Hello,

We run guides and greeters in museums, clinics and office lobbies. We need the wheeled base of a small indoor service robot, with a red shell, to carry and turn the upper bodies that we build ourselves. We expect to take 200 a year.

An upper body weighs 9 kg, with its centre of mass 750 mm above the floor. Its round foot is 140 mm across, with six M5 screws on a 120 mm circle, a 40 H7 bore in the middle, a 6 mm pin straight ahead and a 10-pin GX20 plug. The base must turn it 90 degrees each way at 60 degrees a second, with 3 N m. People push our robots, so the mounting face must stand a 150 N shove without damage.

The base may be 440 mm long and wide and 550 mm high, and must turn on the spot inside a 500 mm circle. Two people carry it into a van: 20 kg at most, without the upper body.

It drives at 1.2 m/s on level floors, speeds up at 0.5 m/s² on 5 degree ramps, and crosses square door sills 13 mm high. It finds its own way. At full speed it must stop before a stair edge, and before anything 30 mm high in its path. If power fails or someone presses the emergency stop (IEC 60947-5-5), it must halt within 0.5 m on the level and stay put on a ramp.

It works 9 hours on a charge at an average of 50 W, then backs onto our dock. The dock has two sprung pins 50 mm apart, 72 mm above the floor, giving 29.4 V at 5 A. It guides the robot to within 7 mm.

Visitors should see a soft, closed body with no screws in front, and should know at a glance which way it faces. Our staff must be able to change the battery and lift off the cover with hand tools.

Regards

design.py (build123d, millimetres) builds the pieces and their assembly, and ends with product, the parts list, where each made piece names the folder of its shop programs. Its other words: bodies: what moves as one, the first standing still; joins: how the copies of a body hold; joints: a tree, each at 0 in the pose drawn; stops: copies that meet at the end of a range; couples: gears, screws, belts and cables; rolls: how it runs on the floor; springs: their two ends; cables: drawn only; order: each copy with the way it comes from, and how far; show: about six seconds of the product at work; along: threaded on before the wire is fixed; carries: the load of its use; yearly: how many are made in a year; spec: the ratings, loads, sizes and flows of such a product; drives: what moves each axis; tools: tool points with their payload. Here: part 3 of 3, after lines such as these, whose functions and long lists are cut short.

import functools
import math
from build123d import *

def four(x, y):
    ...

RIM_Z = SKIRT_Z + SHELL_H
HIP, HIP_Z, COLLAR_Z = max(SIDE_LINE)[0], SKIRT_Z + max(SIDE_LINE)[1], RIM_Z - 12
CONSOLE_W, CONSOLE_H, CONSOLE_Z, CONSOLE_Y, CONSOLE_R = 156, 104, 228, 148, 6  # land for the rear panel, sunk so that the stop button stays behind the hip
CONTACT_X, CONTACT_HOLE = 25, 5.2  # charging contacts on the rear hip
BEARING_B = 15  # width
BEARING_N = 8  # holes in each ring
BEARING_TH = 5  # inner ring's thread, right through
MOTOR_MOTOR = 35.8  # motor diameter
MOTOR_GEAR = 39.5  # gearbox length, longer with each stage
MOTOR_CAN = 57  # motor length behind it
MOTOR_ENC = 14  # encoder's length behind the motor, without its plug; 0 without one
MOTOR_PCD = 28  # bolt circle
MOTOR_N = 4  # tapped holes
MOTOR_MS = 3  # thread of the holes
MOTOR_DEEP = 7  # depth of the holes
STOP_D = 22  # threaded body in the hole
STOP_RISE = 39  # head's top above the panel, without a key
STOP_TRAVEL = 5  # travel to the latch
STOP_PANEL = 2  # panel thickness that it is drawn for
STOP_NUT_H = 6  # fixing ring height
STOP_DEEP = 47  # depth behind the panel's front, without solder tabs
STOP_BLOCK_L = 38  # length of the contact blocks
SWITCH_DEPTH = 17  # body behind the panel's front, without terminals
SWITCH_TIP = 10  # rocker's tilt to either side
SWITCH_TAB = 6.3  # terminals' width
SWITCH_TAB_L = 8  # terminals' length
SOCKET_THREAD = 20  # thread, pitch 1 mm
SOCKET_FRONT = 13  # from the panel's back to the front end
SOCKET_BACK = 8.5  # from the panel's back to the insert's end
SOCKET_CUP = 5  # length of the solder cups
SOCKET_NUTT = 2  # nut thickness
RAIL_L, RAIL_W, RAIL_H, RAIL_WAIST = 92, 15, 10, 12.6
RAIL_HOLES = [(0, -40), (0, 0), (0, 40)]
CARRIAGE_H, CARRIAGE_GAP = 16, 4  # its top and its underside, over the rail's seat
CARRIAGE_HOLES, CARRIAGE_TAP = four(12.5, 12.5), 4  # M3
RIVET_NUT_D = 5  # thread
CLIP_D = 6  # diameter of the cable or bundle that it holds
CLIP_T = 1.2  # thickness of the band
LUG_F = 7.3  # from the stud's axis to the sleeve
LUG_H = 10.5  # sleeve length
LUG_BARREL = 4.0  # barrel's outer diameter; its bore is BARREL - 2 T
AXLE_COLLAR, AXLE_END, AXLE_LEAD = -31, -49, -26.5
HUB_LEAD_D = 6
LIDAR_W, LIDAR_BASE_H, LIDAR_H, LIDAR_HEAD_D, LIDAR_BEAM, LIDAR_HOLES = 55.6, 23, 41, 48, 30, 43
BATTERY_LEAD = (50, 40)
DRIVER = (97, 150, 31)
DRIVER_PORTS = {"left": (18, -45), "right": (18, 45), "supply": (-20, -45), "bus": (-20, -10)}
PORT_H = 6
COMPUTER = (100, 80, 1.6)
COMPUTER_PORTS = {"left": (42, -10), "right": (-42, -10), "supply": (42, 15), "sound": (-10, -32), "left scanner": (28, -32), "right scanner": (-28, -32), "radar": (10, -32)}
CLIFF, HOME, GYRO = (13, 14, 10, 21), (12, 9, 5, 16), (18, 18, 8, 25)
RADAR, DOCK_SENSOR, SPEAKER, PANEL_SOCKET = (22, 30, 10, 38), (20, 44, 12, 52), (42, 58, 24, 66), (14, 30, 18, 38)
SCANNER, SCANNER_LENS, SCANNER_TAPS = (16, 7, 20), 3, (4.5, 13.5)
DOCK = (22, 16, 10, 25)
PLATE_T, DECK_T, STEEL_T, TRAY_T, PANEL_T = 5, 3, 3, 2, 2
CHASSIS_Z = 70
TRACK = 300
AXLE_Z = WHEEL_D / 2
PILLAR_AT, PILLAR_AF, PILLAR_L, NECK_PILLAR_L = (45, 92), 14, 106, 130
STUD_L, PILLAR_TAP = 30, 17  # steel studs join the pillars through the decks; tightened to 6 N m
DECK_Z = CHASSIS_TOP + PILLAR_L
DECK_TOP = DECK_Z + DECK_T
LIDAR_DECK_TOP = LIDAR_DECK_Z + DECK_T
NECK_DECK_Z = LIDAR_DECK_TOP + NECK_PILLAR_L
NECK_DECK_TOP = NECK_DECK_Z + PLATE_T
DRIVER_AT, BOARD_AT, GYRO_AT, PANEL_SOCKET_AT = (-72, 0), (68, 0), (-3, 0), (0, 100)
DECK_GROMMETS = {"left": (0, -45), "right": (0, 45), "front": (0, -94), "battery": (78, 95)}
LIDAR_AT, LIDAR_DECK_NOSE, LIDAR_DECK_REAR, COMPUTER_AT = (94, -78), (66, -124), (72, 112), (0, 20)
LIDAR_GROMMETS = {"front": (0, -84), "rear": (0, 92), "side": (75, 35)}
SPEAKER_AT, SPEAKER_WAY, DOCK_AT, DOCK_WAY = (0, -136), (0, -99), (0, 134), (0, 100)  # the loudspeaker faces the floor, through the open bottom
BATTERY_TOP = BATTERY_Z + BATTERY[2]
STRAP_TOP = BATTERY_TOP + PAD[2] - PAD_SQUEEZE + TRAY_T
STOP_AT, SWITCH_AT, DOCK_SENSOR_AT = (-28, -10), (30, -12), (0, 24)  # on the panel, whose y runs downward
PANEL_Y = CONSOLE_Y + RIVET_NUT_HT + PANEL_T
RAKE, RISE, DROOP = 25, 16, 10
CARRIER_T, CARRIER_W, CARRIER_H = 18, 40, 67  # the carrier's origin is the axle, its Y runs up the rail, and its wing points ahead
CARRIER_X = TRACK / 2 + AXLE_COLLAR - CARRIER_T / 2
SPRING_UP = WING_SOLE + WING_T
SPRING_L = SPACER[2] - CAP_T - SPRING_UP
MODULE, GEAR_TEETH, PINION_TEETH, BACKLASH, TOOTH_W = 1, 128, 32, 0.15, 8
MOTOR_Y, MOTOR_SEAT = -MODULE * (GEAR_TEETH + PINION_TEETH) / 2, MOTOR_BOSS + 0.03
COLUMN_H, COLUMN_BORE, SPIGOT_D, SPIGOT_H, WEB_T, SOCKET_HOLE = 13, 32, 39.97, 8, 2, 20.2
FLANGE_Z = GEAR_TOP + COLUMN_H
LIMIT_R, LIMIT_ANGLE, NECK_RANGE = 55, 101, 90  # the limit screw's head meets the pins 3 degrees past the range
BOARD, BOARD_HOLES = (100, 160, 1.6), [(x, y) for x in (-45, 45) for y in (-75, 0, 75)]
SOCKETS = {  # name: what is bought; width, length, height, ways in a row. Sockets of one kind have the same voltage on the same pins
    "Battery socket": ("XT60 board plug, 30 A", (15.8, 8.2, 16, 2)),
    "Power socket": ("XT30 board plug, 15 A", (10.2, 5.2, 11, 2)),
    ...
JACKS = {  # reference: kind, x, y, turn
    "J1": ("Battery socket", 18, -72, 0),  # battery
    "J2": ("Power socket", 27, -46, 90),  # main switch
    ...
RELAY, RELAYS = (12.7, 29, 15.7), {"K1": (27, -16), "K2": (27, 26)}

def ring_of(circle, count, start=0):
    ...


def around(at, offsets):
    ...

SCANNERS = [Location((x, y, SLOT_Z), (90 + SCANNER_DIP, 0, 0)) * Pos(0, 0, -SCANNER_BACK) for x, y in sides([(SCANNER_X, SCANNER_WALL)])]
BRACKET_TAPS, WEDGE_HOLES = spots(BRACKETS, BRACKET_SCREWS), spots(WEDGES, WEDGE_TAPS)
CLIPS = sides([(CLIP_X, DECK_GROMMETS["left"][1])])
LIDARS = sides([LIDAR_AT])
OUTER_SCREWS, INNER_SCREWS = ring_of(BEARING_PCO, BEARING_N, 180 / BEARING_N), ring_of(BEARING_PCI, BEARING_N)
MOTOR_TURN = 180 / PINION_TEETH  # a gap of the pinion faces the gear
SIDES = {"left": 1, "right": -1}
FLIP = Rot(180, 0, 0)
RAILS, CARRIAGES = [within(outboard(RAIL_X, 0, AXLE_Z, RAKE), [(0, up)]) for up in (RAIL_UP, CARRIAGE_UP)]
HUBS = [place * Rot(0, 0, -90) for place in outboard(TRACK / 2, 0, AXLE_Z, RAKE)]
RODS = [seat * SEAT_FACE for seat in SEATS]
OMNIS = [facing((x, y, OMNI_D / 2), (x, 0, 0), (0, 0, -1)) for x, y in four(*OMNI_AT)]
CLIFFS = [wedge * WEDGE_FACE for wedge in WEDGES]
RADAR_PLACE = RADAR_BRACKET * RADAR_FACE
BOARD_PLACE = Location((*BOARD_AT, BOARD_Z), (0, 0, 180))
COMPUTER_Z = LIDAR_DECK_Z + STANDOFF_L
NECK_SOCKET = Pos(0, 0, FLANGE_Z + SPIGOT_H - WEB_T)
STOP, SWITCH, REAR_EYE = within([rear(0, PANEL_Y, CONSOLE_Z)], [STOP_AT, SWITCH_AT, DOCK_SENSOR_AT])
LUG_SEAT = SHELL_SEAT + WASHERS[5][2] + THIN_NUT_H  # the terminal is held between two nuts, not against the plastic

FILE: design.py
# ================================================================ product
def named(piece, first, last=None):
    return [f"{piece}-{k}" for k in range(first, (last or first) + 1)]


def each(pieces, k=1):
    return [f"{piece}-{k}" for piece in pieces]


def made(piece, material, finish, **more):
    return {piece: {"folder": piece.lower().replace(" ", "_"), "material": material, "finish": finish, **more}}


def unit(bought, parts):
    """Parts of one bought unit: name -> material, finish, grams and further words."""
    return {piece: {"bought": bought, "material": material, "finish": finish, "grams": grams, **(more[0] if more else {})} for piece, (material, finish, grams, *more) in parts.items()}


def threads(male, d, pitch, points, z0, z1):
    return {"threads": [{"male": male, "d": d, "pitch": pitch, "from": [x, y, z0], "to": [x, y, z1]} for x, y in points]}


def put(names, way=None, travel=30):
    return {"put": [names] if isinstance(names, str) else names, **({"from": way, "travel": travel} if way else {})}


def group(name, *steps):
    return {"group": name, "steps": list(steps)}


def point(place, x=0, y=0, z=0):
    return tuple((place * Pos(x, y, z)).position)


def aim(place):
    return [round(v, 5) for v in Plane(place).z_dir]


ABOVE, BELOW, BEHIND, AHEAD = [0, 0, 1], [0, 0, -1], [0, 1, 0], [0, -1, 0]
UP_RAKE, DOWN_RAKE = aim(RODS[0]), aim(RODS[0] * FLIP)
CENTRE = [(0, 0)]
ALU, SHEET_ALU, STEEL = "aluminium 6061-T6", "aluminium 5052-H32", "steel DC01"
HUB_FIXED = ["Hub motor axle", "Hub motor stator", "Hub motor windings", "Hub motor encoder", "Hub brake magnet"]
HUB_TURNING = ["Hub motor rotor", "Hub brake disc", "Hub motor drum", "Hub motor cover", "Tyre"]
OMNI_NAMES = ["front right omni wheel", "rear right omni wheel", "front left omni wheel", "rear left omni wheel"]
OMNI_TURNING = ["Omni wheel hub", "Omni wheel rollers"]
NECK_SOCKET_PARTS = each(["Neck socket shell", "Neck socket insert", "Neck socket pins"])
SOCKET_COPIES = {ref: f"{kind}-{[r for r in JACKS if JACKS[r][0] == kind].index(ref) + 1}" for ref, (kind, *_) in JACKS.items()}
RELAY_COPIES = named("Motor relay", 1, len(RELAYS)) + ["Precharge relay-1"]


def pillar_threads(length):
    return threads(False, 6, 1, CENTRE, 0, PILLAR_TAP)["threads"] + threads(False, 6, 1, CENTRE, length, length - PILLAR_TAP)["threads"]


PIECES = {
    **made("Shell", "HDPE", "#a81212 plastic"),
    **made("Chassis plate", ALU, "black anodised aluminium"),
    **made("Electronics deck", SHEET_ALU, "aluminium"),
    **made("Lidar deck", SHEET_ALU, "black anodised aluminium"),
    **made("Neck deck", ALU, "aluminium"),
    **made("Neck flange", ALU, "black anodised aluminium"),
    **made("Rear panel", ALU, "black anodised aluminium"),
    **made("Axle clamp", "mild steel S235", "zinc steel"),
    **made("Battery pad", "foam", "black foam"),
    **made("Cable bush", "rubber", "black rubber"),
    **made("Battery tray", SHEET_ALU, "black paint"),
    **made("Battery strap", SHEET_ALU, "black paint"),
    **made("Shell bracket", STEEL, "black paint"),
    **made("Scanner bracket", SHEET_ALU, "black anodised aluminium"),
    **made("Radar bracket", SHEET_ALU, "black anodised aluminium"),
    **made("Omni block", ALU, "aluminium"),
    **made("Spring seat", ALU, "aluminium"),
    **made("Cliff wedge", ALU, "aluminium"),
    **made("Wheel carrier", ALU, "aluminium"),
    **made("Left slide post", ALU, "aluminium"),
    **made("Right slide post", ALU, "aluminium"),
    **made("Pillar", ALU, "aluminium", threads=pillar_threads(PILLAR_L)),
    **made("Neck pillar", ALU, "black anodised aluminium", threads=pillar_threads(NECK_PILLAR_L)),
    **made("Spring cap", "acetal (POM)", "white plastic"),
    **made("Suspension spring", "spring steel", "steel"),
    **made("Charging contact", "brass C360", "nickel"),
    **made("Neck gear", ALU, "dark grey anodised aluminium"),
    **made("Neck column", ALU, "aluminium"),
    **made("Neck pinion", "brass C360", "brass"),
    **made("Control board", "FR4", "green"),
    **unit("brushless hub motor 150 x 42, 24 V 60 W, 2 N m, 5 N m peak, with spring-applied brake 2 N m, Hall sensors, 1024-line encoder, two 6002-2RS bearings", {
        "Hub motor axle": ("steel C45", "steel", 125), "Hub motor stator": ("laminated silicon steel", "steel", 570), "Hub motor windings": ("copper", "copper", 190),
        "Hub motor encoder": ("glass-epoxy board", "green", 15), "Hub inner race": ("bearing steel", "ground steel", 14), "Hub outer race": ("bearing steel", "ground steel", 16),
        "Hub motor rotor": ("steel ring with neodymium magnets", "nickel", 230), "Hub motor drum": ("aluminium A380", "black paint", 265), "Hub motor cover": ("aluminium A380", "black paint", 120),
        "Hub brake magnet": ("steel and copper", "zinc steel", 255), "Hub brake disc": ("friction lining on steel", "dark grey", 23), "Tyre": ("polyurethane rubber", "dark grey rubber", 240)}),
    **unit("profile rail and carriage miniature 15, long, 92 long, rail tapped from behind, 6.37 kN", {
        "Slide rail": ("bearing steel", "ground steel", 98, threads(False, 4, 0.7, RAIL_HOLES, 0, RAIL_H)),
        "Slide carriage": ("bearing steel", "ground steel", 92, threads(False, 3, 0.5, CARRIAGE_HOLES, CARRIAGE_H, CARRIAGE_H - CARRIAGE_TAP))}),
    **unit("double omni wheel 80 x 30, 16 polyurethane rollers, two 608-2RS bearings, sleeve for M8, 30 kg", {
        "Omni wheel sleeve": ("bearing steel", "steel", 26), "Omni wheel hub": ("PA6-GF30", "black plastic", 90), "Omni wheel rollers": ("polyurethane rubber", "grey rubber", 37)}),
    **unit("bolted crossed roller bearing 55 x 120 x 15, static 29.5 kN", {
        "Neck bearing outer ring": ("bearing steel", "ground steel", 631),
        "Neck bearing inner ring": ("bearing steel", "ground steel", 369, threads(False, BEARING_TH, 0.8, INNER_SCREWS, BEARING_B, 0))}),
    **unit("planetary gear motor 36 mm, 24 V, 110 rpm, 1.5 N m, encoder", {
        "Neck gearbox": ("steel and zinc", "steel", 182, threads(False, MOTOR_MS, 0.5, ring_of(MOTOR_PCD, MOTOR_N, 45), 0, -MOTOR_DEEP)),
        "Neck motor": ("zinc steel", "grey zinc steel", 227), "Neck motor shaft": ("steel C45", "steel", 11)}),
    **unit("time-of-flight lidar, 12 m, 10 turns a second, with its motor, 5 V 1.2 W", {
        "Lidar base": ("PC", "black plastic", 75, threads(False, 2.5, 0.45, four(LIDAR_HOLES / 2, LIDAR_HOLES / 2), 0, 6)), "Lidar head": ("PC", "black plastic", 35)}),
    **unit("emergency stop button 22 mm, 40 mm head, twist release, 2 NC", {
        "Emergency stop body": ("pa6", "black plastic", 14, threads(True, STOP_D, 1.5, CENTRE, -13, -0.5)), "Emergency stop head": ("pa6", "red plastic", 14),
        "Emergency stop nut": ("pa6", "grey plastic", 4, threads(False, STOP_D, 1.5, CENTRE, -STOP_PANEL - STOP_NUT_H, -STOP_PANEL)), "Emergency stop contacts": ("pa6", "grey plastic", 28)}),
    **unit("round rocker switch, hole 23, on-off, 16 A 250 V", {"Main switch body": ("pa6", "black plastic", 6), "Main switch rocker": ("pc", "black plastic", 2.5)}),
    **unit("loudspeaker in a sealed box 58 x 42 x 24, 4 ohm, 3 W", {"Loudspeaker": ("ABS", "black plastic", 55)}),
    **unit("GX aviation connector, 20 mm panel socket, 10 pins, 250 V, 3 A", {
        "Neck socket shell": ("zinc alloy, nickel plated", "nickel", 15, threads(True, SOCKET_THREAD, 1, CENTRE, 0, SOCKET_FRONT)), "Neck socket insert": ("phenolic", "black plastic", 2.4),
        "Neck socket pins": ("brass, silver plated", "brass", 2.2), "Neck socket nut": ("brass, nickel plated", "nickel", 2.4, threads(False, SOCKET_THREAD, 1, CENTRE, WEB_T, WEB_T + SOCKET_NUTT))}),
    **unit("bridging cap for a GX20 socket, 10 contacts", {"Bridging cap": ("zinc alloy, nickel plated", "nickel", 10, threads(False, SOCKET_THREAD, 1, CENTRE, WEB_T + SOCKET_NUTT, SOCKET_FRONT + 1))}),
    **unit("single-board computer 100 x 80 with heat sink and audio amplifier, 5 V 10 W", {"Computer": ("glass-epoxy board", "green", 70), "Computer heat sink": ("aluminium", "black anodised aluminium", 70)}),
    **unit("lithium-ion battery pack 25.2 V 24 Ah with protection board, fuse and thermistor", {"Battery": ("cells in a PVC sleeve", "blue plastic", 2700)}),
    **unit("two-channel servo driver for hub motors, 24 V, 10 A a channel, RS-485", {"Wheel driver": ("aluminium", "dark grey paint", 430)}),
    **unit("infrared time-of-flight cliff sensor, 5 V 0.2 W", {"Cliff sensor": ("ABS", "black plastic", 4)}),
    **unit("solid-state time-of-flight line scanner, 2 m, 15 degree fan, 50 Hz, USB, 5 V 0.5 W", {"Cliff scanner": ("aluminium", "black anodised aluminium", 5, {"threads": [
        {"male": False, "d": 3, "pitch": 0.5, "from": [-SCANNER[0] / 2, 0, -back], "to": [SCANNER[0] / 2, 0, -back]} for back in SCANNER_TAPS]})}),
    **unit("60 GHz radar sensor, 120 x 80 degrees, 0.05 to 3 m, 20 Hz, USB, 5 V 2 W", {"Obstacle radar": ("PBT", "black plastic", 12)}),
    **unit("docking sensor, ultrasonic ranger with infrared beacon receivers, I2C, 5 V 0.2 W", {"Dock sensor": ("ABS", "black plastic", 14)}),
    **unit("six-axis gyroscope module, 5 V 0.05 W", {"Gyroscope": ("ABS", "black plastic", 5)}),
    **unit("Hall switch sensor, flange mount, 5 V 0.03 W", {"Home sensor": ("PBT", "black plastic", 2)}),
    **unit("board relay G2RL-1-E, changeover, 24 V coil, 16 A", {"Motor relay": ("PBT", "black plastic", 12)}),
    **unit("board relay G5NB-1A-E, normally open, 24 V coil, 3 A", {"Precharge relay": ("PBT", "black plastic", 4)}),
    **{name: {"bought": bought, "material": "pa6", "finish": "yellow plastic" if "XT" in bought else "white plastic", "grams": round(w * l * h / 700, 1)} for name, (bought, (w, l, h, _)) in SOCKETS.items()},
    **unit("crimp ring terminal M5, blue, 1.5-2.5 mm2", {"Ring terminal": ("copper, tinned", "tin", 0.8), "Terminal sleeve": ("pvc", "blue plastic", 0.1)}),
    **unit("aluminium round spacer M5 x 60, plain, outside 8", {"Spring spacer": ("aluminium", "aluminium", 4.6)}),
    **unit("large or penny washer ISO7093 M5, 15 x 1.2, zinc steel", {"Rod washer": ("zinc steel", "zinc steel", 1.5)}),
    **unit("blind rivet nut M5, flat head, sheet 3-5.5, steel", {"Rivet nut": ("zinc steel", "zinc steel", 2.2, threads(False, RIVET_NUT_D, 0.8, CENTRE, -9, -14.5))}),
    **unit("keyed two-pole socket with mounting ears, 15 A", {"Contact lead socket": ("pa6", "black plastic", 5)}),
    **unit("keyed socket with mounting ears, 2 ways of 20 A and 8 of 3 A", {"Panel socket": ("pa6", "black plastic", 10)}),
    **unit("nylon P-clip 6 mm, 10 wide, M4, black", {"Cable clip": ("pa6", "black plastic", 0.65, {"flexible": True})}),
    **unit("cable tie 3.6 x 200, nylon, 180 N", {"Lead tie": ("pa66", "black plastic", 0.7, {"flexible": True})}),
    **unit("nylon snap bushing (grommet) for a 25 mm hole, bore 22, 5 mm panel", {"Plate grommet": ("pa6", "black plastic", 1.4, {"flexible": True})}),
    **unit("nylon snap bushing (grommet) for a 25 mm hole, bore 22, 3 mm panel", {"Grommet": ("pa6", "black plastic", 1.1, {"flexible": True})}),
    **{piece: {"bought": bought} for bought, pieces in {
        "ISO4762 M2.5x8": ["Lidar screw"], "ISO4762 M3x6": ["Sensor screw", "Speaker screw", "Board screw", "Socket screw", "Scanner screw", "Radar screw"], "ISO4762 M3x8": ["Cliff screw"],
        "ISO4762 M3x10": ["Motor screw", "Wedge screw", "Scanner side screw"], "ISO4762 M3x16": ["Carriage screw"], "ISO4762 M4x8": ["Tray screw", "Driver screw", "Strap screw", "Clip screw"], "ISO4762 M4x16": ["Rail screw"],
        "ISO4762 M5x8": ["Limit screw", "Bracket screw"], "ISO4762 M5x16": ["Bearing screw", "Seat screw"], "ISO4762 M5x20": ["Clamp screw"],
        "ISO4762 M6x16": ["Deck screw", "Post screw", "Block screw"], "ISO4762 M6x20": ["Pillar screw"], "ISO4762 M5x70": ["Spring rod"], "ISO10642 M5x20": ["Foot screw"], "ISO10642 M5x50": ["Flange screw"],
        "ISO7380 M8x45": ["Axle screw"], "ISO7380 M5x20": ["Panel screw"], "ISO4026 M4x6": ["Pinion set screw"], "ISO4026 M6x30": ["Pillar stud"],
        "ISO7040 M5": ["Terminal nut"], "ISO4035 M5": ["Contact nut"], "CLINCH M4": ["Clinch nut"], "CLINCH M5": ["Flange nut"],
        "ISO7089 M3": ["Scanner washer"], "ISO7089 M4": ["Washer"], "ISO7089 M5": ["Contact washer"], "ISO2338 4x24": ["Column pin"], "ISO2338 6x12": ["Limit pin", "Bearing pin", "Post pin"],
        "STANDOFF M3x12": ["Standoff"], "MAGNET 6x3": ["Home magnet"], "FOOT 10x4": ["Travel stop"]}.items() for piece in pieces},
}

BODIES, JOINTS, STOPS, SPRINGS, DRIVES, DRIVE_UNITS = {"frame": ["Chassis plate-1"]}, [], [], [], [], []

for k, (side, s) in enumerate(SIDES.items(), 1):
    of_side = lambda piece, count=2: named(piece, count * (k - 1) + 1, count * k)
    slide, wheel, lidar, rod = f"{side} suspension", f"{side} wheel", f"{side} lidar", RODS[k - 1]
    BODIES[slide] = each(["Wheel carrier", "Slide carriage", "Axle clamp", "Lead tie"] + HUB_FIXED, k) + of_side("Carriage screw", 4) + of_side("Clamp screw") + of_side("Hub inner race")
    BODIES[wheel] = each(HUB_TURNING, k) + of_side("Hub outer race")
    BODIES[lidar] = [f"Lidar head-{k}"]
    JOINTS += [
        {"name": slide, "type": "slide", "on": "frame", "moves": slide, "at": point(CARRIAGES[k - 1], z=CARRIAGE_H), "axis": UP_RAKE, "range": [-DROOP, RISE], "holds_by": "load", "lifted": True},  # in use a sill or a dip moves it against its spring, and the robot stays on the floor
        {"name": wheel, "type": "hinge", "on": slide, "moves": wheel, "at": [s * TRACK / 2, 0, AXLE_Z], "axis": [1, 0, 0]},
        {"name": lidar, "type": "hinge", "on": "frame", "moves": lidar, "at": [*LIDARS[k - 1], LIDAR_DECK_TOP + LIDAR_BASE_H], "axis": [0, 0, 1]}]
    STOPS += [{"joint": slide, "at": at, "between": each(["Wheel carrier", stop], k)} for at, stop in ((-DROOP, "Travel stop"), (RISE, "Spring cap"))]
    SPRINGS += [{"copy": f"Suspension spring-{k}", "from": ["frame", point(rod, z=SPRING_UP + SPRING_L)], "to": [slide, point(rod, z=SPRING_UP)]}]
    DRIVES += [
        {"joint": wheel, "by": each(["Hub motor stator", "Hub motor rotor"], k), "rated": 2, "peak": 5, "speed": 920, "brake": True},  # 1.2 m/s; 27 kg speeding up on a 5 degree ramp asks 1.6 N m
        {"joint": lidar, "by": each(["Lidar base", "Lidar head"], k), "rated": 0.005, "peak": 0.01, "speed": 3600, "brake": False}]
    DRIVE_UNITS += [
        group(f"{side} drive",
              put(f"{side.title()} slide post-1"), put(each(["Slide rail", "Slide carriage"], k), [s, 0, 0]), put(of_side("Rail screw", 3), [-s, 0, 0]),
              put(f"Wheel carrier-{k}", [s, 0, 0]), put(of_side("Carriage screw", 4), [s, 0, 0]),
              put(each(HUB_FIXED + HUB_TURNING, k) + of_side("Hub inner race") + of_side("Hub outer race"), [s, 0, 0]), put(f"Axle clamp-{k}", DOWN_RAKE), put(of_side("Clamp screw"), DOWN_RAKE),
              put(f"Lead tie-{k}") | {"in_place": "tied"}),
        put(f"@{side} drive", ABOVE, 120), put(of_side("Post screw"), BELOW, 70)]
for k, (wheel, omni) in enumerate(zip(OMNI_NAMES, OMNIS), 1):
    BODIES[wheel] = each(OMNI_TURNING, k)
    JOINTS += [{"name": wheel, "type": "hinge", "on": "frame", "moves": wheel, "at": point(omni), "axis": [1, 0, 0]}]
BODIES |= {
    "neck": each(["Neck gear", "Neck column", "Neck flange", "Neck bearing inner ring", "Limit screw", "Home magnet", "Cable bush", "Neck socket nut", "Bridging cap", "Column pin"])
    + NECK_SOCKET_PARTS + named("Flange screw", 1, BEARING_N) + named("Flange nut", 1, 6),
    "neck pinion": each(["Neck pinion", "Neck motor shaft", "Pinion set screw"]),
    "stop button": ["Emergency stop head-1"],
    "main switch": ["Main switch rocker-1"],
}
JOINTS += [
    {"name": "neck", "type": "hinge", "on": "frame", "moves": "neck", "at": [0, 0, NECK_DECK_Z], "axis": [0, 0, 1], "range": [-NECK_RANGE, NECK_RANGE]},
    {"name": "neck pinion", "type": "hinge", "on": "frame", "moves": "neck pinion", "at": [0, MOTOR_Y, NECK_DECK_Z], "axis": [0, 0, 1]},
    {"name": "stop button", "type": "slide", "on": "frame", "moves": "stop button", "at": [STOP_AT[0], PANEL_Y + STOP_RISE, CONSOLE_Z - STOP_AT[1]], "axis": AHEAD, "range": [0, STOP_TRAVEL]},
    {"name": "main switch", "type": "hinge", "on": "frame", "moves": "main switch", "at": [SWITCH_AT[0], PANEL_Y, CONSOLE_Z - SWITCH_AT[1]], "axis": [-1, 0, 0], "range": [0, 2 * SWITCH_TIP]},
]
DRIVES += [{"joint": "neck", "by": ["Neck gearbox-1", "Neck motor shaft-1"], "rated": 3, "peak": 5, "speed": 60, "brake": False}]

# Screws in metal without a lock nut go in with medium threadlocker, which is not listed as a join
JOINS = [
    *[[*each(["Travel stop", "Spring seat"], k), "glue"] for k in (1, 2)],
    *[[*each(["Lead tie", "Wheel carrier"], k), "tie"] for k in (1, 2)],
    *[[pin, "Chassis plate-1", "press"] for pin in named("Post pin", 1, 4)],
    *[[nut, "Shell-1", "crimp"] for nut in named("Rivet nut", 1, 8)],  # set by folding its neck behind the wall, and drawn unset
    *[[nut, sheet, "press"] for nut, sheet in zip(named("Clinch nut", 1, 6), 2 * ["Battery strap-1"] + 4 * ["Electronics deck-1"])],
    *[[part, plate, "snap"] for part, plate in zip(named("Plate grommet", 1, 3), 2 * ["Chassis plate-1"] + ["Neck deck-1"])],
    *[[part, "Electronics deck-1", how] for how, parts in (("snap", named("Grommet", 1, 4)), ("press", named("Standoff", 1, 6))) for part in parts],
    *[[part, "Lidar deck-1", how] for how, parts in (("snap", named("Grommet", 5, 7)), ("press", named("Standoff", 7, 10))) for part in parts],
    *[[part, "Control board-1", "solder"] for part in [*SOCKET_COPIES.values(), *RELAY_COPIES]],
    *[[pin, "Neck deck-1", "press"] for pin in named("Limit pin", 1, 2) + named("Bearing pin", 1, 3)],
    *[[nut, "Neck flange-1", "press"] for nut in named("Flange nut", 1, 6)], ["Column pin-1", "Neck column-1", "press"],
    ["Battery pad-1", "Battery strap-1", "glue"], ["Home magnet-1", "Neck gear-1", "glue"], ["Main switch body-1", "Rear panel-1", "snap"],
    ["Cable bush-1", "Neck gear-1", "press"], ["Computer heat sink-1", "Computer-1", "glue"],
    ["Battery-1", "Battery tray-1", "glue"],  # double-sided tape keeps the pack on its tray while both are lifted in
]

ORDER = [
    put("Chassis plate-1"),
    put(named("Post pin", 1, 4) + named("Plate grommet", 1, 2), ABOVE),
    *[step for k, omni in enumerate(OMNIS, 1) for step in (
        group(f"omni {k}", put(f"Omni block-{k}"), put(each(["Omni wheel sleeve"] + OMNI_TURNING, k), aim(omni)), put(f"Axle screw-{k}", aim(omni), 60)), put(f"@omni {k}", BELOW))],
    put(named("Block screw", 1, 8), ABOVE),
    *[step for k, cliff in enumerate(CLIFFS, 1) for step in (
        group(f"cliff {k}", put(f"Cliff wedge-{k}"), put(f"Cliff sensor-{k}", aim(cliff)), put(named("Cliff screw", 2 * k - 1, 2 * k), aim(cliff))), put(f"@cliff {k}", BELOW, 70))],
    put(named("Wedge screw", 1, len(WEDGE_HOLES)), ABOVE),
    put(named("Spring seat", 1, 2), ABOVE), put(named("Seat screw", 1, 4), BELOW), put(named("Travel stop", 1, 2), UP_RAKE),
    put(["Contact lead socket-1", "Loudspeaker-1"], BELOW), put(named("Socket screw", 1, 2) + named("Speaker screw", 1, 2), BELOW),
    put(named("Shell bracket", 1, 4), ABOVE, 70), put(named("Bracket screw", 1, 8), ABOVE),
    *DRIVE_UNITS,
    *[put(named(piece, 1, 2), UP_RAKE, 80) for piece in ("Spring spacer", "Suspension spring", "Spring cap", "Rod washer", "Spring rod")],
    put(named("Pillar", 1, 4), ABOVE), put(named("Pillar screw", 1, 4), BELOW, 70), put(named("Pillar stud", 1, 4), ABOVE),
    group("strap", put("Battery strap-1"), put(named("Clinch nut", 1, 2) + ["Battery pad-1"], BELOW, 70)), put("@strap", ABOVE, 130), put(named("Strap screw", 1, 4), ABOVE),
    put(named("Cable clip", 1, 2), ABOVE), put(named("Washer", 1, 2), ABOVE), put(named("Clip screw", 1, 2), ABOVE),
    group("board", put("Control board-1"), put([*SOCKET_COPIES.values(), *RELAY_COPIES], ABOVE)),
    group("radar", put("Radar bracket-1"), put("Obstacle radar-1", aim(RADAR_PLACE)), put(named("Radar screw", 1, 2), aim(RADAR_PLACE))),
    group("electronics",
          put("Electronics deck-1"), put(named("Standoff", 1, 6) + named("Clinch nut", 3, 6), BELOW), put(named("Grommet", 1, 4), ABOVE),
          put(["Wheel driver-1", "Gyroscope-1", "Panel socket-1"], ABOVE), put(named("Driver screw", 1, 4) + named("Sensor screw", 1, 2) + named("Socket screw", 3, 4), ABOVE),
          put("@board", ABOVE), put(named("Board screw", 1, 6), ABOVE), put("@radar", BELOW, 50), put(named("Radar screw", 3, 4), BELOW)),
    put("@electronics", ABOVE, 50), put(named("Pillar", 5, 8), ABOVE), put(named("Pillar stud", 5, 8), ABOVE),
    *[group(f"scanner {k}", put(f"Scanner bracket-{k}"), put(f"Cliff scanner-{k}", [s, 0, 0]), *[put(named(piece, 2 * k - 1, 2 * k), [-s, 0, 0]) for piece in ("Scanner washer", "Scanner side screw")])
      for k, s in enumerate(SIDES.values(), 1)],
    group("lidars",
          put("Lidar deck-1"), put(named("Standoff", 7, 10), BELOW), put(named("Grommet", 5, 7), ABOVE),
          *[put(each(["Lidar base", "Lidar head"], k), ABOVE) for k in (1, 2)], put(named("Lidar screw", 1, 8), BELOW),
          put("Computer-1", ABOVE), put("Computer heat sink-1", ABOVE), put(named("Board screw", 7, 10), ABOVE),
          put("@scanner 1", ABOVE, 50), put("@scanner 2", ABOVE, 50), put(named("Scanner screw", 1, 4), ABOVE)),
    put("@lidars", ABOVE), put(named("Neck pillar", 1, 4), ABOVE),
    group("gear", put("Neck gear-1"), put(["Limit screw-1", "Home magnet-1"], BELOW)),
    group("column", put("Neck column-1"), put("Column pin-1", ABOVE), put(NECK_SOCKET_PARTS, BELOW, 40), put("Neck socket nut-1", ABOVE)),
    group("flange", put("Neck flange-1"), put(named("Flange nut", 1, 6), BELOW)),
    group("neck",
          put("Neck deck-1"), put(named("Limit pin", 1, 2) + named("Bearing pin", 1, 3) + ["Plate grommet-3"], ABOVE),
          put(each(["Neck bearing outer ring", "Neck bearing inner ring"]), BELOW), put(named("Bearing screw", 1, BEARING_N), BELOW),
          put("Home sensor-1", ABOVE), put(named("Sensor screw", 3, 4), ABOVE),
          put(each(["Neck gearbox", "Neck motor", "Neck motor shaft"]), BELOW), put(named("Motor screw", 1, MOTOR_N), ABOVE),
          put("Neck pinion-1", ABOVE), put("Pinion set screw-1", [math.cos(math.radians(MOTOR_TURN)), math.sin(math.radians(MOTOR_TURN)), 0], 12),
          put("@gear", ABOVE), put("@column", ABOVE), put("@flange", ABOVE), put(named("Flange screw", 1, BEARING_N), ABOVE, 60),
          put("Cable bush-1", BELOW), put("Bridging cap-1", ABOVE)),
    put("@neck", ABOVE, 130), put(named("Deck screw", 1, 4), ABOVE, 60),
    group("shell",
          put("Shell-1"), put(named("Rivet nut", 1, 4) + named("Charging contact", 1, 2), BEHIND, 60), put(named("Rivet nut", 5, 8), BELOW),
          put(named("Contact washer", 1, 2), AHEAD), put(named("Contact nut", 1, 2), AHEAD),
          *[put(each(["Ring terminal", "Terminal sleeve"], k), AHEAD) for k in (1, 2)], put(named("Terminal nut", 1, 2), AHEAD)),
    put("@shell", ABOVE, RIM_Z), put(named("Foot screw", 1, 4), BELOW),
    group("panel",
          put("Rear panel-1"), put("Dock sensor-1", BEHIND), put(named("Sensor screw", 5, 6), BEHIND),
          put(each(["Main switch body", "Main switch rocker"]), BEHIND), put(each(["Emergency stop body", "Emergency stop head"]), BEHIND),
          put("Emergency stop nut-1", AHEAD), put("Emergency stop contacts-1", AHEAD)),
    put("@panel", BEHIND, 90), put(named("Panel screw", 1, 4), BEHIND, 60),
    # the pack is plugged in below the skirt, and its lead folds into a loop over it as it goes up
    group("battery", put("Battery tray-1"), put("Battery-1", ABOVE, 60)), put("@battery", BELOW, 140), put(named("Tray screw", 1, 4), BELOW, 70),
]


# ---------------------------------------------------------------- harness
# Leads end in keyed plugs. The rear panel is wired on the bench, with flag receptacles at the main switch and ferrules at the stop button, to one plug. These ends and the loom's cable ties are not drawn
def lead(d, finish, *corners, start="frame", end="frame", carried=1):
    """A cable along straight runs, with bends of three and a half diameters between them. So many runs are carried by the body that it starts on."""
    points = [Vector(corner) for corner in corners]
    ways = [(b - a).normalized() for a, b in zip(points, points[1:])]
    through = [(start, points[0], ways[0])]
    for corner, before, after in zip(points[1:], ways, ways[1:]):
        back = 3.5 * d * math.tan(math.radians(before.get_angle(after)) / 2)
        body = start if len(through) < 2 * carried else "frame"
        through += [(body, corner - before * back, before), (body, corner + after * back, after)]
    through.append((end, points[-1], ways[-1]))
    return {"d": d, "finish": finish, "through": [[body, [round(v, 2) for v in at], [round(v, 4) for v in way]] for body, at, way in through]}


def jack(ref, pole=0):
    """The mouth of a socket on the board; pole shifts along its row of pins."""
    kind, x, y, turn = JACKS[ref]
    return point(BOARD_PLACE * Location((x, y, BOARD[2]), (0, 0, turn)), pole, 0, SOCKETS[kind][1][2] - 1)


def driver_port(name, pole=0):
    return (DRIVER_AT[0] + DRIVER_PORTS[name][0], DRIVER_AT[1] + DRIVER_PORTS[name][1] + pole, DECK_TOP + DRIVER[2] + PORT_H)


def computer_port(name):
    return (*around(COMPUTER_AT, [COMPUTER_PORTS[name]])[0], COMPUTER_Z + COMPUTER[2] + PORT_H)


def across(z, a, b):
    """From over or under a to over or under b, at one height."""
    return (a[0], a[1], z), (b[0], b[1], z)


def beside(at, dx, dy=0):
    return (at[0] + dx, at[1] + dy)


def panel_lead(d, finish, corners, x, y):
    """From the rear panel down behind the deck, and up again to the panel's plug: the panel can be held 120 clear of the hatch."""
    low, high, mouth = DECK_Z - 40, DECK_TOP + 40, (x, PANEL_SOCKET_AT[1], DECK_TOP + PANEL_SOCKET[2] / 2)
    return lead(d, finish, *corners, *across(low, corners[-1], (x, y)), *across(high, (x, y), mouth), mouth)


def socket_lead(d, finish, x, z, end):
    """From the panel's socket to the board."""
    tail = (x, PANEL_SOCKET_AT[1] - PANEL_SOCKET[0] / 2, DECK_TOP + 8)
    rise = beside(tail, 0, -18)
    return lead(d, finish, tail, (*rise, tail[2]), *across(z, rise, end), end)


RED, BLACK, GREY, YELLOW = "red rubber", "black rubber", "grey rubber", "yellow rubber"
BATTERY_LOOP, BATTERY_LOOP_Z = [(41, -32), (68, -32), (68, 64)], 151  # 245 of lead under the deck: the pack comes out whole before it is unplugged
TIED_X, TIED_RUN = CARRIER_X + (CARRIER_T + HUB_LEAD_D) / 2, (35, 66)  # a motor's lead lies on its carrier between these heights up the rake
WHEEL_LOOP, WHEEL_LOOP_END = [(TIED_X, 18, 158), (95, -17, 164)], 50  # then it arches inboard over the spring, with 155 free between the tie and the clip
CABLES = []
for (side, s), colour, brake, scanner, hub in zip(SIDES.items(), (RED, BLACK), ("J18", "J19"), SCANNERS, HUBS):
    axle, way, port = point(hub, -11, 0, AXLE_LEAD), DECK_GROMMETS[side], driver_port(side)
    arch = [point(hub, -up, 0, TIED_X - TRACK / 2) for up in TIED_RUN] + [(s * x, y, z) for x, y, z in WHEEL_LOOP]
    y, z = CLIPS[0][1], STRAP_TOP + CLIP_T + CLIP_D / 2
    on_strap = [(s * WHEEL_LOOP_END, y, z), (0, y, z)] + [(*way, z)] * (way[1] != y)
    CABLES.append(lead(HUB_LEAD_D, BLACK, axle, *arch, *on_strap, *across(256, way, port), port, start=f"{side} suspension", carried=3))
    port = driver_port(side, -9)
    CABLES.append(lead(3, BLACK, port, *across(238 - 4 * s, port, jack(brake)), jack(brake)))
    pole, way = (BATTERY_LEAD[0] - 4 * s, BATTERY_LEAD[1], BATTERY_TOP + 5), beside(DECK_GROMMETS["battery"], -3 * s, -4)
    loop = [(x, y, BATTERY_LOOP_Z - 2.5 * s) for x, y in (pole[:2], *BATTERY_LOOP, way)]
    CABLES.append(lead(3.5, colour, pole, *loop, *across(226 + 3 * s, way, jack("J1", 3.6 * s)), jack("J1", 3.6 * s)))
    tab = point(SWITCH, SWITCH_TAB / 2, 3.5 * s, 3 - SWITCH_DEPTH - SWITCH_TAB_L)
    CABLES.append(panel_lead(3.5, RED, [tab, (tab[0] + 16 - 3 * s, 128 + 2.5 * s, tab[2])], 9 - 2.2 * s, 128 + 2.5 * s))
    CABLES.append(socket_lead(3.5, RED, 9 - 2.2 * s, 224, jack("J2", 2.5 * s)))
    CABLES.append(lead(3.5, colour, jack("J4", 2.85 * s), *across(270 - 3 * s, jack("J4", 2.85 * s), driver_port("supply", 5 * s)), driver_port("supply", 5 * s)))
    lug, pole = (s * CONTACT_X, HIP - LUG_SEAT - LUG_BARREL / 2, HIP_Z + LUG_F + LUG_H), (2.5 * s, DOCK_AT[1], CHASSIS_Z - 6)
    CABLES.append(lead(3, colour, lug, *across(104, lug, beside(pole, 0, 31)), (*beside(pole, 0, 31), pole[2]), (*beside(pole, 0, 4), pole[2])))
    rise, way = beside(DOCK_WAY, 2.5 * s, 3), beside(DECK_GROMMETS["battery"], 2.5 * s, 7)
    CABLES.append(lead(3, colour, (*beside(pole, 0, -DOCK[0] / 2), pole[2]), (*rise, pole[2]), *across(162 - 3 * s, rise, way), *across(246, way, jack("J11", -2 * s)), jack("J11", -2 * s)))
    socket, port = (s * LIDAR_AT[0], LIDAR_AT[1] + LIDAR_W / 2 - 3, LIDAR_DECK_TOP + 8), computer_port(side)
    rise = beside(socket, -s * 38, 16)
    CABLES.append(lead(3, BLACK, socket, *across(socket[2], beside(socket, 0, 16), rise), *across(LIDAR_DECK_TOP + 36, rise, port), port))
    loop, port = point(scanner, z=-SCANNER[2] - 6), computer_port(f"{side} scanner")
    CABLES.append(lead(3, BLACK, point(scanner, z=-SCANNER[2]), *across(loop[2], loop, port), port))
for end, flank, (i, j), ref in zip(CLIFFS, CLIFFS[4:], four(1, 1), ("J8", "J15", "J9", "J16")):  # a corner's two leads rise past the chassis' edge, are tied to its pillar, and share a plug
    for k, cliff, tie in ((-1, end, (-10, 1)), (1, flank, (3, -11))):
        sensor, rise = [point(cliff, 4, -i * j * out, CLIFF[2] - 2) for out in (CLIFF[1] / 2, 17)]
        pillar, way = (i * (PILLAR_AT[0] + tie[0]), j * (PILLAR_AT[1] + tie[1])), beside(DECK_GROMMETS["left" if j < 0 else "right"], i * (4.5 + 1.5 * k), j * (6 - 1.5 * k))
        CABLES.append(lead(2.5, GREY, sensor, rise, *across(104, rise, pillar), *across(168, pillar, way), *across((276 if j > 0 else 217) - 2.5 * i, way, jack(ref, 1.5 * j * k)), jack(ref, 1.5 * j * k)))
STOP_END = point(STOP, 0, STOP_BLOCK_L / 2, 8 - STOP_DEEP)
GYRO_END = (*GYRO_AT, DECK_TOP + GYRO[2])
MOTOR_END = (0, MOTOR_Y - 0.2 * MOTOR_MOTOR, NECK_DECK_Z - MOTOR_GEAR - MOTOR_CAN - MOTOR_ENC - 4)
HOME_END = (-4, LIMIT_R + HOME[0] / 2, NECK_DECK_TOP + 3.5)
SPEAKER_END = (0, SPEAKER_AT[1] + SPEAKER[0] / 2, CHASSIS_Z - SPEAKER[2] + 8)
TRUNK_WAY, HOME_WAY, SOUND_WAY = beside(LIDAR_GROMMETS["rear"], 3), beside(LIDAR_GROMMETS["rear"], -4), beside(LIDAR_GROMMETS["front"], -7, -4)
RADAR_WAY = beside(LIDAR_GROMMETS["front"], 7, -4)
SOUND_RUN = [SPEAKER_END, (*SPEAKER_WAY, SPEAKER_END[2]), (*SPEAKER_WAY, 220), (*SOUND_WAY, 260), *across(302, SOUND_WAY, (-10, -45)), *across(326, (-10, -45), computer_port("sound")), computer_port("sound")]
CABLES += [
    panel_lead(4, YELLOW, [STOP_END, (STOP_AT[0] - 14, 124, 195)], -9, 128),
    socket_lead(4, YELLOW, -9, 244, jack("J3")),
    panel_lead(3, GREY, [point(REAR_EYE), point(REAR_EYE, z=-14), (-26, 137, CONSOLE_Z - DOCK_SENSOR_AT[1])], -2, 131),
    socket_lead(3, GREY, -2, 236, jack("J17")),
    lead(3, GREY, jack("J5"), *across(280, jack("J5"), driver_port("bus")), driver_port("bus")),
    lead(3, BLACK, point(RADAR_PLACE), point(RADAR_PLACE, z=-24), (*RADAR_WAY, 260), *across(302, RADAR_WAY, (14, -45)), *across(326, (14, -45), computer_port("radar")), computer_port("radar")),
    lead(3, GREY, GYRO_END, *across(222, GYRO_END, jack("J12")), jack("J12")),
    lead(4.5, GREY, jack("J6"), *across(258, jack("J6"), beside(LIDAR_GROMMETS["side"], 0, -3)), *across(334, beside(LIDAR_GROMMETS["side"], 0, -3), computer_port("supply")), computer_port("supply")),
    lead(5, BLACK, MOTOR_END, *across(258, MOTOR_END, (18, -35)), (*jack("J7")[:2], 258), jack("J7")),
    lead(3, GREY, HOME_END, (*HOME_WAY, HOME_END[2]), *across(251, HOME_WAY, jack("J10")), jack("J10")),
    *[lead(2, colour, *[(x + s, y, z) for x, y, z in SOUND_RUN]) for s, colour in ((1, RED), (-1, BLACK))],
    lead(6, BLACK, jack("J13"), *across(268, jack("J13"), TRUNK_WAY), *across(357, TRUNK_WAY, (0, 0)), point(NECK_SOCKET, z=-SOCKET_BACK - SOCKET_CUP), end="neck"),
]

product = {
    "name": "Red-shell mobile service robot",
    "yearly": 200,
    "pieces": PIECES,
    "bodies": BODIES,
    "joins": JOINS,
    "joints": JOINTS,
    "stops": STOPS,
    "springs": SPRINGS,
    "couples": [{"follows": "neck pinion", "drive": "neck", "ratio": -GEAR_TEETH / PINION_TEETH, "between": ["Neck pinion-1", "Neck gear-1"]}],
    "rolls": {"along": AHEAD, "wheels": [[f"{side} wheel", f"Tyre-{k}"] for k, side in enumerate(SIDES, 1)] + [[wheel, f"Omni wheel rollers-{k}"] for k, wheel in enumerate(OMNI_NAMES, 1)]},
    # With a 9 kg upper body centred 750 up, 27 kg stand 361 high. The rear omni wheels lift at 22 N m, or 2.3 m/s2 of braking. The controller keeps to 1.4 m/s2,
    # and where the gyroscope finds a slope to 1.0 m/s2 and 0.6 m/s, which asks 18 N m on 5 degrees. Sideways the omni wheels lift at 16 N m, or 10 degrees, and it overturns at 27 N m, or 16 degrees.
    # It takes a 13 mm sill forward at 0.3 m/s, from a friction of 0.6 on; one that it meets at 1.2 m/s pitches it by 5 degrees.
    "drives": DRIVES,
    "tools": [{"on": "Neck flange-1", "at": [0, 0, FLANGE_Z + PLATE_T], "payload_kg": 9}],
    "carries": [{"on": ["Neck flange-1"], "newtons": 90}],
    # Rails
    #   Battery, 25.2 V, 14 A peak: pack -> J1 -> fuse F1, 15 A -> main switch on J2 -> 24 V rail.
    #   Charge, 29.4 V, 5 A: rear contacts -> socket under the chassis -> J11 -> fuse F2 and diode D3 -> pack. Off the dock the diode blocks; R16 and R17 drain the contacts, and tell the controller when it has docked.
    #   Motors, 24 V, 12 A peak: 24 V rail -> relays K1 and K2 in series, 16 A each. K1 and K3 close first and charge the rail through R15, 22 ohm; K2 follows when it is up, and K3 opens.
    #     A rail that is not up in 0.3 s drops all three. Before that, K1 alone and K3 alone must each leave the rail dead, which finds a weld in any of them.
    #   Stop loops, 24 V, 0.7 A through fuse F4, 1.5 A: two channels, each through one NC contact of the stop button (J3) and one of the upper body's own, at hand height (J13; without it, the bridging cap).
    #     Loop A feeds K1 and the brakes; loop B feeds K2, K3 and Q5 in the brakes' return. So either alone cuts the rail and brakes. The controller reads both, and restarts only on a reset.
    #   Computer's 5 V, 5 A: converter U1 on the 24 V rail. It carries 3.8 A at most: computer 10 W, loudspeaker 3.5, lidars 2.4, radar 2, scanners 1.
    #   Controller's 5 V, 1 A: converter U5 on the 24 V rail. It carries 0.5 A: U2, RS-485, encoder, gyroscope, and cliff, dock and home sensors. Both stay on when the stop button is pressed.
    # Loads and inputs
    #   Wheel driver: motor rail on J4 (2.5 mm2), RS-485 on J5. Each hub motor, 5 A peak, with Hall sensors, encoder and brake: one 6 mm cable from its channel.
    #   Brakes, 0.3 A each: Q3 and Q5, on J18 and J19; their pairs leave the motors' cables at the driver.
    #     Without power they stop 27 kg from 1.2 m/s in 0.37 m, down 5 degrees in 0.63 m (0.17 from the slope's 0.6 m/s), and hold it on 11 degrees; it can be pushed with 60 N at the hip.
    #   Neck motor, 1 A, limited to 1.4 A, and its encoder: bridge U3 and controller U2, on J7. Home sensor: J10. Gyroscope: J12. Computer with what it feeds, and its serial line, at 3.3 V levels: J6.
    #   Lidars, cliff scanners, radar and loudspeaker: the computer's ports. The scanners see a drop 945 ahead of the hip, and a thing 30 high 845 ahead of the boss; the stop from 1.2 m/s takes 635, with 0.1 s of delay.
    #     The radar watches the floor from there back to the shell. A knock, which the gyroscope's accelerometers and the wheels' currents show, drops the drives.
    #   Cliff sensors, two on each of J8, J9, J15 and J16. They guard starts, turns, bends and reversing, which are held to 0.2 m/s: the stop takes 34 with its delay, and they warn 57 before an edge, 40 at the worst slant.
    #   Dock sensor, which also watches the rear: J17.
    #   Upper body, on J13 -> socket in the neck: 24 V, 1 A for its logic through fuse F3, 1 A for its motors from the motor rail through F5, RS-485 and both stop loops.
    #     The free 200 mm of cable between the lidar deck and the cable bush take the twist.
    # Service
    #   Main fuse: through the hatch behind the rear panel. Battery: four screws from below; the loop in its lead lets it down clear of the skirt, where it is unplugged.
    #   Shell: the rear panel and the contacts' lead are unplugged, and four screws free it.
    "cables": CABLES,
    "order": ORDER,
    "show": [
        {"move": {"roll": 400, "left lidar": 540, "right lidar": 540}, "seconds": 1.5},
        {"move": {"neck": 90, "left lidar": 1080, "right lidar": 1080}, "seconds": 1.5},
        {"move": {"neck": -30, "left lidar": 1620, "right lidar": 1620}, "seconds": 2},
        {"move": {"roll": 0, "neck": 0, "left lidar": 2160, "right lidar": 2160}, "seconds": 2},
    ],
    "spec": {
        "grams": 18200,
        "size": [2 * HIP, None, RIM_Z],
        "mates": [["Neck flange-1", "PCD 120"]],
        "volts": 25.2, "watts": 50, "run_hours": 9,
        "loads": [{"on": "Neck flange-1", "newtons": 90, "way": BELOW, "at": [0, 0, FLANGE_Z + PLATE_T]},
                  {"on": "Neck flange-1", "newtons": 150, "way": AHEAD, "at": [0, 0, FLANGE_Z + PLATE_T]}],  # the upper body, and a shove that the frame bears while the robot gives way
    },
}
